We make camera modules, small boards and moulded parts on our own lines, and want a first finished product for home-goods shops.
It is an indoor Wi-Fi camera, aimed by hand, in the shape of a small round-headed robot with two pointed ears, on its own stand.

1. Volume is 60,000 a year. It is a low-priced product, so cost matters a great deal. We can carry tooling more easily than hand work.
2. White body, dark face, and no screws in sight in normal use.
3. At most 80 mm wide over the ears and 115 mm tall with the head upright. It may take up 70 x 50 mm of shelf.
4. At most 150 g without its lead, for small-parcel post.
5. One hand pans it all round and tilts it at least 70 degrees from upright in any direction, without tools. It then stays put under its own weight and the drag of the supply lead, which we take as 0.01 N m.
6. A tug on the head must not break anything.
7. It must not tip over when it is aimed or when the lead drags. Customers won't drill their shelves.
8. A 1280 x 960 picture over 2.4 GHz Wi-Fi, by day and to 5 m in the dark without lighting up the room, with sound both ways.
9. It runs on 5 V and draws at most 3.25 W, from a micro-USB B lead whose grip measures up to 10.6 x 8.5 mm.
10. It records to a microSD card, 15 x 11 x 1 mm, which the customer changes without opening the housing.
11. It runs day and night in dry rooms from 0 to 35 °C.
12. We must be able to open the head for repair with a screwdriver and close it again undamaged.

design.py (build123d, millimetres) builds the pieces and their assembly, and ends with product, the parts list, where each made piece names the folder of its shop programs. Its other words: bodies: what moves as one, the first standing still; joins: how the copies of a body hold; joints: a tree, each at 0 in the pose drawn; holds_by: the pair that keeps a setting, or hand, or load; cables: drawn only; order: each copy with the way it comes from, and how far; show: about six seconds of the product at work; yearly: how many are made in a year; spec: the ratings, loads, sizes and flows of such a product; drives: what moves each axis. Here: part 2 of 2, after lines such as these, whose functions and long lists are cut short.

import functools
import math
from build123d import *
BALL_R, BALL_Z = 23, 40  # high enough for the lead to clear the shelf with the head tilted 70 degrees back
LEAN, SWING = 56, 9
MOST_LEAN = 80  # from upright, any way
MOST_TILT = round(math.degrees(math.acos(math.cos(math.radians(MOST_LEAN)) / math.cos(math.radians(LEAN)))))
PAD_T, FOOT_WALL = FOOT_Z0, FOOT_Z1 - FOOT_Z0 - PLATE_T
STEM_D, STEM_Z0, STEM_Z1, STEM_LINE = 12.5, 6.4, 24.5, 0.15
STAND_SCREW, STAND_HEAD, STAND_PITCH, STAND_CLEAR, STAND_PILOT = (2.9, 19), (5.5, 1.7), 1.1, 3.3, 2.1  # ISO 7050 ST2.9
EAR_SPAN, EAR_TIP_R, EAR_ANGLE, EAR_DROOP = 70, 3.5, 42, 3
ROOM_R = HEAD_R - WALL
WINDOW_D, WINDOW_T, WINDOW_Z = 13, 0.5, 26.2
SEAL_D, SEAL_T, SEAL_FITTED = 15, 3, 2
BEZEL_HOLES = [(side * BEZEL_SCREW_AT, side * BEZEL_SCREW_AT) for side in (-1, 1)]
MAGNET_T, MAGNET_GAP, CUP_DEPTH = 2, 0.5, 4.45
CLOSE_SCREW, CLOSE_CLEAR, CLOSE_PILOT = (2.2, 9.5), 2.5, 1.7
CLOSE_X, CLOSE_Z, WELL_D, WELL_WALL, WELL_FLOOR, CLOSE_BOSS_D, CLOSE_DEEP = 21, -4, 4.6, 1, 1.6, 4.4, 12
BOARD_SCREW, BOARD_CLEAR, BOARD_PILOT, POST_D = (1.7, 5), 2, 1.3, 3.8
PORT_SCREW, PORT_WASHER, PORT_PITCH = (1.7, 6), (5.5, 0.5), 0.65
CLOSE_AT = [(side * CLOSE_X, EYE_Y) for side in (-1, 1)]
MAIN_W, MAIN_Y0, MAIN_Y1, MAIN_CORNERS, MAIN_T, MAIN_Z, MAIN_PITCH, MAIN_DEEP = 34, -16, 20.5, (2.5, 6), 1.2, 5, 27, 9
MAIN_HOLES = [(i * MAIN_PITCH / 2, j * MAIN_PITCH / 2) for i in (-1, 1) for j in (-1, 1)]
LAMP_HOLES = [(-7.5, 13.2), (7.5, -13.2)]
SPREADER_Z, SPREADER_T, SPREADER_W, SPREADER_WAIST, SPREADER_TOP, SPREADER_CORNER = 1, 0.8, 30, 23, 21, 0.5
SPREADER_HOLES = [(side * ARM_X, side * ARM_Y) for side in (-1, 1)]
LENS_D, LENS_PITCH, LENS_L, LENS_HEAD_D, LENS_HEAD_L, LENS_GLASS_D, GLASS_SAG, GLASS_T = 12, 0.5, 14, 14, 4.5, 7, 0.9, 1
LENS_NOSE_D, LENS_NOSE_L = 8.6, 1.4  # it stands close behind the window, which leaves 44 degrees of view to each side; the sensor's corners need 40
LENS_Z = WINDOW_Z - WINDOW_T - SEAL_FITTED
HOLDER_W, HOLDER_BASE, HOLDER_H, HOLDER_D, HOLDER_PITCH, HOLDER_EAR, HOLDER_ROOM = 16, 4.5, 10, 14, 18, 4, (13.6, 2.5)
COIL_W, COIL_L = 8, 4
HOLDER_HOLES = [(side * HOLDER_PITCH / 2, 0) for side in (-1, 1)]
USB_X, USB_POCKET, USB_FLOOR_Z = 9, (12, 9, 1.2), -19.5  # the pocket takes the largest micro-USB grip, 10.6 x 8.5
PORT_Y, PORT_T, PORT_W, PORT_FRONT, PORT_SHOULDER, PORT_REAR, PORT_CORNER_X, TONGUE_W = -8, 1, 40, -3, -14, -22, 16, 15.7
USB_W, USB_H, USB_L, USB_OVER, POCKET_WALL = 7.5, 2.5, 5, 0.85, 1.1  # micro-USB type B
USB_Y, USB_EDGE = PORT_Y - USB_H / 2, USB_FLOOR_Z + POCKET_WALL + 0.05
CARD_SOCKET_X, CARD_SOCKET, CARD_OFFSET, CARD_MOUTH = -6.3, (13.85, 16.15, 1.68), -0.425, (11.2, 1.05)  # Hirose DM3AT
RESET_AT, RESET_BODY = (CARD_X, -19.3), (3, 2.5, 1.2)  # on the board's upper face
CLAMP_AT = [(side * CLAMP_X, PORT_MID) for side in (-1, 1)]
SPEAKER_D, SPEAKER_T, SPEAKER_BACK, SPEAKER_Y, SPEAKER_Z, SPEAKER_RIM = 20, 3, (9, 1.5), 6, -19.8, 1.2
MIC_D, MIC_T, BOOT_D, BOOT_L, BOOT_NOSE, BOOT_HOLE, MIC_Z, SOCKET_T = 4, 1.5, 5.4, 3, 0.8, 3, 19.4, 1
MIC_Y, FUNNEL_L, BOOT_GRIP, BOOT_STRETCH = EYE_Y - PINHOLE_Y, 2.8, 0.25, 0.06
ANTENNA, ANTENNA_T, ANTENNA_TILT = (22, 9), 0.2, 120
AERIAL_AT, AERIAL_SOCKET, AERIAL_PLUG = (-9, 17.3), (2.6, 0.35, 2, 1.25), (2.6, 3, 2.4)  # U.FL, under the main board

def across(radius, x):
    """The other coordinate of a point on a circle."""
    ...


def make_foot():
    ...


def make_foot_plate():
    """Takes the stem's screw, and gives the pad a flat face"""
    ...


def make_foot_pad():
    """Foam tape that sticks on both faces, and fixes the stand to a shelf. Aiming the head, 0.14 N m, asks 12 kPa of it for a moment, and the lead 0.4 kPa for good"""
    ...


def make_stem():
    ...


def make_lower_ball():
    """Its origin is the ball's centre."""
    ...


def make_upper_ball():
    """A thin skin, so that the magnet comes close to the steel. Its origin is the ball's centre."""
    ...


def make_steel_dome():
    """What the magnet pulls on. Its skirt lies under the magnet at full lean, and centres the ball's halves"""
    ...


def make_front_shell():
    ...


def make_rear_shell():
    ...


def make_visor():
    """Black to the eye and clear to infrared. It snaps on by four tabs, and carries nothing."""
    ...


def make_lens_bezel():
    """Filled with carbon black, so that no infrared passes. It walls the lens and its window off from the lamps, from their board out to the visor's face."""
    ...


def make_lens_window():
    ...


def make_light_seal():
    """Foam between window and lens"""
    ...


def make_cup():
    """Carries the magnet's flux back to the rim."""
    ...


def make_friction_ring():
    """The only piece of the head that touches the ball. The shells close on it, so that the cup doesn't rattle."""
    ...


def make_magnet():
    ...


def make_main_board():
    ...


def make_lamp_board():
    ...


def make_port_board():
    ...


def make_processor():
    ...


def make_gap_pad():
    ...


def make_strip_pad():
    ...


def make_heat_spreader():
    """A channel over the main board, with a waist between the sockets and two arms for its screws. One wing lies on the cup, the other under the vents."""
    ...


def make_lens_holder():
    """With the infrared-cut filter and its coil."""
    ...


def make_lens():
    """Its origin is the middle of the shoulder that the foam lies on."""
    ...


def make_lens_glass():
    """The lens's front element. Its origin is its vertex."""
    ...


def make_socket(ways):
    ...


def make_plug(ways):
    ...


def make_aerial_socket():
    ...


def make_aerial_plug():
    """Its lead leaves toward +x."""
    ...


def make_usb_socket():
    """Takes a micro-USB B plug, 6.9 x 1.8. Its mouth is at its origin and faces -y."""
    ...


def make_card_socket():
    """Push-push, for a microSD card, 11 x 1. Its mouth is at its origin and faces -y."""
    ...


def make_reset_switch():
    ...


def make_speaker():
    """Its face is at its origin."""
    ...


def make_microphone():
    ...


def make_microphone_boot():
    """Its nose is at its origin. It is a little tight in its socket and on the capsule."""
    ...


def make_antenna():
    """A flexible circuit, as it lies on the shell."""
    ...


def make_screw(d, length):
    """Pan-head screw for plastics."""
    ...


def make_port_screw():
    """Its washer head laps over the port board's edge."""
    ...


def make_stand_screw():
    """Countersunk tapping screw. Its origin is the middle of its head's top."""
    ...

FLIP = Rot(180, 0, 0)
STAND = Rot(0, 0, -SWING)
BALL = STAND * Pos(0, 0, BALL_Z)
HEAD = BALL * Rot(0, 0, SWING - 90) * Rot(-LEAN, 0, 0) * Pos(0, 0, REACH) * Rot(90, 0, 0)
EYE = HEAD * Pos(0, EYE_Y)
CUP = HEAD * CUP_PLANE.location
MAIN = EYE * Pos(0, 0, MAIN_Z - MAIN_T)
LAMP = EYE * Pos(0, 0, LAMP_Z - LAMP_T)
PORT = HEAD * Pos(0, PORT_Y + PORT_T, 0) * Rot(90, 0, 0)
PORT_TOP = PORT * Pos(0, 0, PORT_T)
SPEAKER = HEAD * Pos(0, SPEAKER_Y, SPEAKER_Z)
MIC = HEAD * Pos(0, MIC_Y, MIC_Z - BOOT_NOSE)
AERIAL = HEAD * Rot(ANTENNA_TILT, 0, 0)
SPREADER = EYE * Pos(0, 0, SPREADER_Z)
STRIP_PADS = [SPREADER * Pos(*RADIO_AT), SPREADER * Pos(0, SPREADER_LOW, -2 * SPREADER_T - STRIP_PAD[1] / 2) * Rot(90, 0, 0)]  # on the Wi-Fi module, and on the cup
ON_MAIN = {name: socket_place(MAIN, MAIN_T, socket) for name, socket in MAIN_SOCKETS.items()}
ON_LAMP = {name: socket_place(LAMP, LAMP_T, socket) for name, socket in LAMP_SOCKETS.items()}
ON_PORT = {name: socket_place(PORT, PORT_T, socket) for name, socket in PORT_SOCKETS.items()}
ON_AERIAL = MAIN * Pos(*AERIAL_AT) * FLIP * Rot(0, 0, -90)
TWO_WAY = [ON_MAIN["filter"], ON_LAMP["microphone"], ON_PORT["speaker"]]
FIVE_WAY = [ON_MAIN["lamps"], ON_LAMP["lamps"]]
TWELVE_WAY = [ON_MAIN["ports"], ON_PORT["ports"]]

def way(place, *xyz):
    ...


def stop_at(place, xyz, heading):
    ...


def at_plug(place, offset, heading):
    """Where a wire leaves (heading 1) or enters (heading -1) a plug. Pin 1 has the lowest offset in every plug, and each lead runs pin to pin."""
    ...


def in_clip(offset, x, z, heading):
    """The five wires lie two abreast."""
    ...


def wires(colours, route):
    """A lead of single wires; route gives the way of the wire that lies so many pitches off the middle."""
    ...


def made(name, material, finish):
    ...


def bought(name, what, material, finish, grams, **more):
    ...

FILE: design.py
def copies(name, *numbers):
    return [f"{name}-{n}" for n in numbers]


def put(names, heading=None, travel=30):
    return {"put": [names] if isinstance(names, str) else names, **({"from": heading, "travel": travel} if heading else {})}


FRONT, BACK, ABOVE, BELOW = (way(HEAD, *xyz) for xyz in ((0, 0, 1), (0, 0, -1), (0, 1, 0), (0, -1, 0)))
TOP, BOTTOM, ASLANT = [0, 0, 1], [0, 0, -1], way(HEAD, 0, 1, -3)  # aslant, the spreader squeezes its pads on board and cup at once
LENS_UNIT = "board lens 3.6 mm f/2, M12 x 0.5"
MAIN_LEADS = ["Two-way socket-1", "Five-way socket-1", "Twelve-way socket-1", "Aerial socket-1"]
LAMP_LEADS = ["Two-way socket-2", "Five-way socket-2"]
PORT_PARTS = ["USB socket-1", "Card socket-1"]
PORT_LEADS = ["Two-way socket-3", "Twelve-way socket-2", "Reset switch-1"]
PLUGS = [*copies("Two-way plug", 1, 2, 3), *copies("Five-way plug", 1, 2), *copies("Twelve-way plug", 1, 2), "Aerial plug-1"]
PADS = ["Gap pad-1", *copies("Strip pad", 1, 2)]
HEAD_COPIES = [
    "Front shell-1", "Rear shell-1", *copies("Closing screw", 1, 2), "Visor-1", "Lens bezel-1", "Lens window-1", "Light seal-1", "Cup-1", "Magnet-1", "Friction ring-1",
    "Main board-1", "Processor-1", *PADS, "Heat spreader-1", "Lens holder-1", "Lens-1", "Lens glass-1", "Lamp board-1", *copies("Board screw", *range(1, 13)),
    "Port board-1", *copies("Port screw", 1, 2), *PORT_PARTS, *PORT_LEADS, *MAIN_LEADS, *LAMP_LEADS, *PLUGS, "Speaker-1", "Microphone-1", "Microphone boot-1", "Antenna-1"]

product = {
    "name": "Spherical Wi-Fi camera on a magnetic ball stand",
    "yearly": 60000,
    "pieces": {
        **made("Foot", "ABS", "white plastic"),
        **made("Foot plate", "galvanised steel DX51D", "zinc steel"),
        **made("Foot pad", "foam", "white foam"),  # double-sided acrylic foam tape, with a liner below
        **made("Stem", "ABS", "white plastic"),
        **made("Lower ball", "ABS", "white plastic"),
        **made("Upper ball", "ABS", "white plastic"),
        **made("Steel dome", "steel DC01", "zinc steel"),
        **made("Front shell", "ABS", "white plastic"),
        **made("Rear shell", "ABS", "white plastic"),
        **made("Visor", "PC", "#08080a plastic"),
        **made("Lens bezel", "ABS", "#08080a plastic"),
        **made("Lens window", "PC", "clear"),
        **made("Light seal", "foam", "black foam"),
        **made("Cup", "steel DC01", "nickel"),
        **made("Friction ring", "rubber EPDM", "black rubber"),
        **made("Main board", "FR4", "green plastic"),
        **made("Lamp board", "FR4", "black plastic"),
        **made("Port board", "FR4", "green plastic"),
        **made("Heat spreader", "aluminium 5052-H32", "black anodised aluminium"),
        **made("Microphone boot", "silicone", "dark grey rubber"),
        **bought("Stand screw", "countersunk tapping screw ISO 7050 ST{} x {}".format(*STAND_SCREW), "steel", "zinc steel", 0.7,
                 threads=[{"male": True, "d": STAND_SCREW[0], "pitch": -STAND_PITCH, "from": [0, 0, -STAND_HEAD[1]], "to": [0, 0, -STAND_SCREW[1]]}]),
        "Closing screw": {"bought": "TAPPING {}x{}".format(*CLOSE_SCREW)},
        "Board screw": {"bought": "TAPPING {}x{}".format(*BOARD_SCREW)},
        **bought("Port screw", "washer-head tapping screw {} x {}, head {}".format(*PORT_SCREW, PORT_WASHER[0]), "steel", "zinc steel", 0.2,
                 threads=[{"male": True, "d": PORT_SCREW[0], "pitch": -PORT_PITCH, "from": [0, 0, 0], "to": [0, 0, -PORT_SCREW[1]]}]),
        **bought("Magnet", "NdFeB disc magnet 13 x 2, N35, nickel-plated, north pole dimpled", "steel", "nickel", 2),
        **bought("Lens", LENS_UNIT, "PC", "black plastic", 3.8,
                 threads=[{"male": True, "d": LENS_D, "pitch": LENS_PITCH, "from": [0, 0, -LENS_HEAD_L], "to": [0, 0, -LENS_L]}]),
        **bought("Lens glass", LENS_UNIT, "glass", "#141a33 plastic", 0.2),
        **bought("Lens holder", "M12 lens holder with switched infrared-cut filter, coil 3.3 V 0.3 W", "PC", "black plastic", 2.5,
                 threads=[{"male": False, "d": LENS_D, "pitch": LENS_PITCH, "from": [0, 0, HOLDER_H], "to": [0, 0, HOLDER_BASE - 0.5]}]),
        **bought("Processor", "H.264 camera processor with 64 MB of memory, QFN-88, 0.7 W", "epoxy", "black plastic", 0.25),
        **bought("Gap pad", "soft thermal pad 10 x 10 x 2.5, 3 W/mK", "silicone", "light blue rubber", 0.67),
        **bought("Strip pad", "soft thermal pad 10 x 6 x 1.5, 3 W/mK", "silicone", "light blue rubber", 0.24),
        **bought("USB socket", "micro-USB B socket 5 V 1.8 A, Amphenol 10118194", "stainless steel", "nickel", 0.25),
        **bought("Card socket", "push-push microSD socket, Hirose DM3AT-SF-PEJM5", "stainless steel", "nickel", 0.5),
        **bought("Reset switch", "side-push tactile switch 12 V 50 mA, Omron B3U-3000P", "PA6", "black plastic", 0.03),
        **bought("Two-way socket", "JST BM02B-SRSS-TB socket 1 A", "PA6", "ivory plastic", 0.06),
        **bought("Five-way socket", "JST BM05B-SRSS-TB socket 1 A", "PA6", "ivory plastic", 0.12),
        **bought("Twelve-way socket", "JST BM12B-SRSS-TB socket 1 A", "PA6", "ivory plastic", 0.25),
        **bought("Two-way plug", "JST SHR-02V-S plug 1 A", "PBT", "white plastic", 0.04),
        **bought("Five-way plug", "JST SHR-05V-S plug 1 A", "PBT", "white plastic", 0.08),
        **bought("Twelve-way plug", "JST SHR-12V-S plug 1 A", "PBT", "white plastic", 0.18),
        **bought("Aerial socket", "U.FL coaxial socket", "brass", "gold", 0.02),
        **bought("Aerial plug", "U.FL coaxial plug", "brass", "gold", 0.05),
        **bought("Speaker", "speaker 20 mm 8 ohm 1 W", "steel", "blackened steel", 2.4),
        **bought("Microphone", "electret microphone 4 x 1.5, 2 V 0.5 mA", "aluminium", "aluminium", 0.1),
        **bought("Antenna", "self-adhesive flexible antenna 2.4 GHz, 22 x 9", "polyimide", "black plastic", 0.15),
    },
    "bodies": {"stand": ["Foot-1"], "head": HEAD_COPIES},
    "drives": [],  # it is aimed by hand
    "joins": [
        ["Foot pad-1", "Foot plate-1", "glue"],
        ["Steel dome-1", "Upper ball-1", "glue"], ["Steel dome-1", "Lower ball-1", "glue"], ["Upper ball-1", "Lower ball-1", "glue"],
        ["Magnet-1", "Cup-1", "glue"], ["Friction ring-1", "Cup-1", "glue"],
        ["Visor-1", "Front shell-1", "snap"],
        ["Lens window-1", "Lens bezel-1", "glue"], ["Light seal-1", "Lens window-1", "glue"],
        ["Lens glass-1", "Lens-1", "glue"], ["Lens-1", "Lens holder-1", "glue"],  # a drop locks the thread after focusing
        *[[pad, "Heat spreader-1", "glue"] for pad in PADS],
        ["Speaker-1", "Rear shell-1", "glue"], ["Antenna-1", "Front shell-1", "glue"],
        ["Microphone-1", "Microphone boot-1", "press"], ["Microphone boot-1", "Front shell-1", "press"],
        *[[part, "Main board-1", "solder"] for part in ["Processor-1", *MAIN_LEADS]],
        *[[part, "Port board-1", "solder"] for part in PORT_PARTS + PORT_LEADS],
        *[[part, "Lamp board-1", "solder"] for part in LAMP_LEADS],
        *[[plug, plug.replace("plug", "socket"), "press"] for plug in PLUGS],  # they hold by their sprung contacts, and pull out again
    ],
    # The magnet draws the friction ring onto the ball with 9 N (7 to 11 over the tolerances). With a friction of 0.6 the ring slips at 0.14 N m;
    # the head's weight asks 0.025 N m at most, and a USB lead 0.01. The foot's pad sticks to the shelf, so that neither the lead nor a hand tips the stand.
    # The true range is a cone of MOST_LEAN about upright, with no stop, and the head turns all round; tilt and lean are two cuts through it
    "joints": [{"name": "aim", "type": "ball", "on": "stand", "moves": "head", "at": [0, 0, BALL_Z], "axis": ABOVE,
                "range": {"tilt": [-MOST_TILT, MOST_TILT], "lean": [LEAN - MOST_LEAN, LEAN + MOST_LEAN]},
                "holds_by": ["Friction ring-1", "Upper ball-1"]}],
    # Supply: 5 V, 0.65 A at most, from a USB adapter at the port board's socket, behind a 1.1 A resettable fuse and a surge diode. No wire crosses the joint.
    #   5 V    speaker amplifier, 0.12 A at the loudest setting (port board); converters, 0.41 A (main board, by the twelve-way lead); six lamps, 0.12 A at most (lamp board, by the five-way lead)
    #   3.3 V  0.3 A from its converter: processor, flash, Wi-Fi module, filter bridge, memory card (by the twelve-way lead)
    #   2.8 V  0.04 A, image sensor;  1.8 V  0.15 A, sensor and the processor's memory;  1.1 V  0.35 A, the processor's core
    # Filter coil: bridge on the main board, two-way lead. Lamps: switch on the main board, their own pair in the five-way lead. Status lamp: five-way lead.
    # Microphone: two-way lead to the lamp board, then five-way lead; its bias comes from 2.8 V through 1k and 47 uF. Speaker: amplifier, two-way lead.
    # Reset switch: twelve-way lead. Antenna: Wi-Fi module, coaxial lead. Day and night are told from the image sensor's exposure and colours, behind the clear window.
    # Heat: of the 3.3 V rail's 0.3 A, the filter's pulse and the bursts of Wi-Fi and card take 0.14; so the main board gives off 1.5 W while it streams, and the lamps 0.5 W.
    #   In W/K: board to spreader 0.2 (two pads), spreader to cup 0.06 (third pad), cup to stand 0.01; board, spreader and cup to the shells 0.024, 0.025 and 0.017; shells to room 0.1; vents 0.003.
    #   In a room of 25 C the board runs at 59 C by day and 63 C by night, the cup at 51 C and the shells at 41 C. The sensor is a grade rated to 85 C, the sockets and the magnet are rated to 80 C or more.
    # Each plug goes into a socket that lies open to the gripper. Only the twelve-way lead, taped into a band, joins the two shells; it lets them lie open side by side.
    "cables": [
        *wires(["red", "red", "black", "black", "orange", "yellow", "green", "blue", "purple", "grey", "white", "brown"], lambda k: [
            at_plug(ON_MAIN["ports"], k, 1), stop_at(EYE, (14.5, 4 + k * 0.65, -10 + k * 0.2), (-0.2, 0.7, -0.7)), stop_at(EYE, (5, 12.5 + k * 0.55, -13.5), (-1, 0.3, -0.1)),
            stop_at(EYE, (-11, 13 + k * 0.55, -13), (-1, 0, 0.2)), stop_at(EYE, (-17, 13 + k * 0.55, -7.5), (0, 0, 1)),
            stop_at(EYE, (-11 + k * 0.2, 12.5 + k * 0.55, -2.5), (1, -0.3, 0)), at_plug(ON_PORT["ports"], k, -1)]),
        *wires(["red", "blue", "yellow", "black", "white"], lambda k: [
            at_plug(ON_LAMP["lamps"], k, 1), stop_at(EYE, (-14.5 - k * 0.5, 6.5 - k * 0.5, 7.3 + k * 0.25), (-0.4, 1, 0)), in_clip(k, -2.5, 6, (1, 0, 0)),
            in_clip(k, 0, 3, (0, 0, -1)), in_clip(k, 0, 0, (0, 0, -1)), stop_at(EYE, (-18, 6.5 - k * 0.2, -5.5 - k * 0.5), (0.5, -1, -0.3)), at_plug(ON_MAIN["lamps"], k, -1)]),
        *wires(["red", "black"], lambda k: [
            stop_at(EYE, (-COIL_W / 2, -10.3 + k, MAIN_Z + 2.5), (-1, 0, 0)), stop_at(EYE, (-7, -10.1 + k, 10.2), (-0.5, 0.25, 1)),
            stop_at(EYE, (-10.9, -8 + k * 0.8, 13.3), (-1, 0.6, 0)), at_plug(ON_MAIN["filter"], k, -1)]),
        *wires(["red", "black"], lambda k: [
            stop_at(MIC, (0, k * 1.6, -MIC_T), (0, 0, -1)), stop_at(EYE, (-3, -15 + k, 11.5), (-0.2, 0, -1)), stop_at(EYE, (1, -14.5 + k, 8), (1, 0, 0)),
            stop_at(EYE, (7, -11.5 + k, 9), (1, 0.7, 0)), stop_at(EYE, (11.8, -5.5 + k, 7.3), (0.4, 1, 0)), at_plug(ON_LAMP["microphone"], k, -1)]),
        *wires(["red", "black"], lambda k: [
            stop_at(SPEAKER, (-7.5, -k * 3, SPEAKER_T), (0, 0, 1)), stop_at(EYE, (-3.5, 6 - k, -12), (1, -0.3, 0.5)), stop_at(EYE, (4, 5 - k * 0.6, -10), (1, 0, 0)), at_plug(ON_PORT["speaker"], k, -1)]),
        {"d": 0.8, "finish": "grey plastic", "through": [
            stop_at(AERIAL, (8, 0, -across(ROOM_R - ANTENNA_T - 0.4, 8)), (1, -0.3, 0.6)), stop_at(EYE, (10.5, 22.5, 7.5), (-0.4, 0.3, -1)),
            stop_at(EYE, (2, 24.5, 6), (-1, 0, 0.1)), stop_at(EYE, (-7.5, 24, 4), (-0.7, -0.4, -0.7)),
            stop_at(ON_AERIAL, (AERIAL_PLUG[1], 0, AERIAL_PLUG[2] - 0.6), (-1, 0, 0))]},
    ],
    "order": [
        put("Foot-1"), put("Stem-1", TOP), put("Lower ball-1", TOP), put("Foot plate-1", BOTTOM), put("Stand screw-1", BOTTOM), put("Foot pad-1", BOTTOM),
        {"group": "crown", "steps": [put("Upper ball-1"), put("Steel dome-1", BOTTOM)]}, put("@crown", TOP),
        {"group": "camera", "steps": [
            put("Main board-1"), put(["Processor-1", *MAIN_LEADS[1:]], BACK), put(MAIN_LEADS[0], FRONT), put("Lens holder-1", FRONT),
            put(copies("Board screw", 1, 2), BACK), put(["Lens-1", "Lens glass-1"], FRONT), put("Two-way plug-1", FRONT)]},
        {"group": "eye", "steps": [put("Lens bezel-1"), put("Lens window-1", BACK), put("Light seal-1", BACK)]},
        {"group": "lamps", "steps": [put("Lamp board-1"), put(LAMP_LEADS, BACK), put("@eye", FRONT), put(copies("Board screw", 9, 10), BACK), put("Five-way plug-2", BACK)]},
        {"group": "cooler", "steps": [put("Heat spreader-1"), put(PADS[:2], FRONT), put(PADS[2], BELOW)]},
        {"group": "ports", "steps": [put("Port board-1"), put(PORT_PARTS, BELOW), put(PORT_LEADS, ABOVE), put("Twelve-way plug-2", ABOVE)]},
        {"group": "microphone", "steps": [put("Microphone boot-1"), put("Microphone-1", BACK)]},
        {"group": "seat", "steps": [put("Cup-1"), put("Magnet-1", BELOW), put("Friction ring-1", BELOW)]},
        {"group": "back", "steps": [
            put("Rear shell-1"), put("Speaker-1", FRONT), put("@ports", FRONT), put(copies("Port screw", 1, 2), FRONT),
            {"put": ["Two-way plug-3"], "path": [[6 * v for v in ABOVE], [20 * v for v in FRONT]]}]},
        {"group": "head", "steps": [
            put("Front shell-1"), put("Antenna-1", way(AERIAL, 0, 0, 1), 12), put("@microphone", BACK), put("@lamps", BACK), put(copies("Board screw", 7, 8), BACK),
            put("Two-way plug-2", BACK), put("@seat", BACK), put("@camera", BACK, 40), put(copies("Board screw", 3, 4, 5, 6), BACK), put("Aerial plug-1", BACK),
            put("@cooler", ASLANT), put(copies("Board screw", 11, 12), BACK), put(["Five-way plug-1", "Twelve-way plug-1"], BACK),
            put("@back", BACK), put(copies("Closing screw", 1, 2), FRONT, 40), put("Visor-1", FRONT)]},
        put("@head", ABOVE),
    ],
    "show": [{"move": {"aim.lean": LEAN}, "seconds": 1}, {"light": True, "seconds": 0.4}, {"move": {"aim.turn": 120}, "seconds": 1.2},
             {"move": {"aim.turn": -80}, "seconds": 1.5}, {"move": {"aim.turn": 0, "aim.lean": LEAN + 35}, "seconds": 0.9},
             {"move": {"aim.lean": 0}, "seconds": 0.9}, {"move": {"aim.tilt": 40}, "seconds": 0.6}, {"move": {"aim.tilt": -40}, "seconds": 0.9}, {"move": {"aim.tilt": 0}, "seconds": 0.6}],
    "spec": {"size": [None, EAR_SPAN, 95], "grams": 127, "volts": 5, "watts": 3.25},
}

if __name__ == "__main__":
    board_screw, close_screw, port_screw, strip_pad = make_screw(*BOARD_SCREW), make_screw(*CLOSE_SCREW), make_port_screw(), make_strip_pad()
    assembly = Compound(children=[
        STAND * make_foot(),  # Foot-1
        STAND * Pos(0, 0, PAD_T) * make_foot_plate(),  # Foot plate-1
        STAND * make_foot_pad(),  # Foot pad-1
        STAND * Pos(0, 0, STEM_Z0) * make_stem(),  # Stem-1
        BALL * make_lower_ball(),  # Lower ball-1
        Pos(0, 0, PAD_T) * FLIP * make_stand_screw(),  # Stand screw-1
        BALL * make_steel_dome(),  # Steel dome-1
        BALL * make_upper_ball(),  # Upper ball-1
        HEAD * make_front_shell(),  # Front shell-1
        HEAD * make_rear_shell(),  # Rear shell-1
        *[HEAD * Pos(x, y, CLOSE_Z + WELL_FLOOR) * close_screw for x, y in CLOSE_AT],  # Closing screw
        HEAD * make_visor(),  # Visor-1
        EYE * make_lens_bezel(),  # Lens bezel-1
        EYE * Pos(0, 0, WINDOW_Z - WINDOW_T) * make_lens_window(),  # Lens window-1
        EYE * Pos(0, 0, WINDOW_Z - WINDOW_T - SEAL_T) * make_light_seal(),  # Light seal-1
        CUP * make_cup(),  # Cup-1
        CUP * Pos(0, 0, MAGNET_GAP) * make_magnet(),  # Magnet-1
        CUP * make_friction_ring(),  # Friction ring-1
        MAIN * make_main_board(),  # Main board-1
        MAIN * FLIP * make_processor(),  # Processor-1
        SPREADER * make_gap_pad(),  # Gap pad-1
        *[place * strip_pad for place in STRIP_PADS],  # Strip pad
        SPREADER * make_heat_spreader(),  # Heat spreader-1
        EYE * Pos(0, 0, MAIN_Z) * make_lens_holder(),  # Lens holder-1
        EYE * Pos(0, 0, LENS_Z) * make_lens(),  # Lens-1
        EYE * Pos(0, 0, LENS_Z + LENS_NOSE_L) * make_lens_glass(),  # Lens glass-1
        LAMP * make_lamp_board(),  # Lamp board-1
        *[MAIN * Pos(x, y) * FLIP * board_screw for x, y in HOLDER_HOLES + MAIN_HOLES],  # Board screw
        *[LAMP * Pos(x, y) * FLIP * board_screw for x, y in LAMP_HOLES + BEZEL_HOLES],  # Board screw
        *[SPREADER * Pos(x, y, -SPREADER_T) * FLIP * board_screw for x, y in SPREADER_HOLES],  # Board screw
        PORT * make_port_board(),  # Port board-1
        *[HEAD * Pos(x, y, PORT_FRONT) * port_screw for x, y in CLAMP_AT],  # Port screw
        PORT_TOP * Pos(USB_X, USB_EDGE - USB_OVER) * make_usb_socket(),  # USB socket-1
        PORT_TOP * Pos(CARD_SOCKET_X, PORT_REAR) * make_card_socket(),  # Card socket-1
        PORT * Pos(*RESET_AT) * Rot(0, 180, 0) * make_reset_switch(),  # Reset switch-1
        *[place * make_socket(2) for place in TWO_WAY],  # Two-way socket
        *[place * make_plug(2) for place in TWO_WAY],  # Two-way plug
        *[place * make_socket(5) for place in FIVE_WAY],  # Five-way socket
        *[place * make_plug(5) for place in FIVE_WAY],  # Five-way plug
        *[place * make_socket(12) for place in TWELVE_WAY],  # Twelve-way socket
        *[place * make_plug(12) for place in TWELVE_WAY],  # Twelve-way plug
        ON_AERIAL * make_aerial_socket(),  # Aerial socket-1
        ON_AERIAL * make_aerial_plug(),  # Aerial plug-1
        SPEAKER * make_speaker(),  # Speaker-1
        MIC * make_microphone(),  # Microphone-1
        HEAD * Pos(0, MIC_Y, MIC_Z) * make_microphone_boot(),  # Microphone boot-1
        AERIAL * make_antenna(),  # Antenna-1
    ])
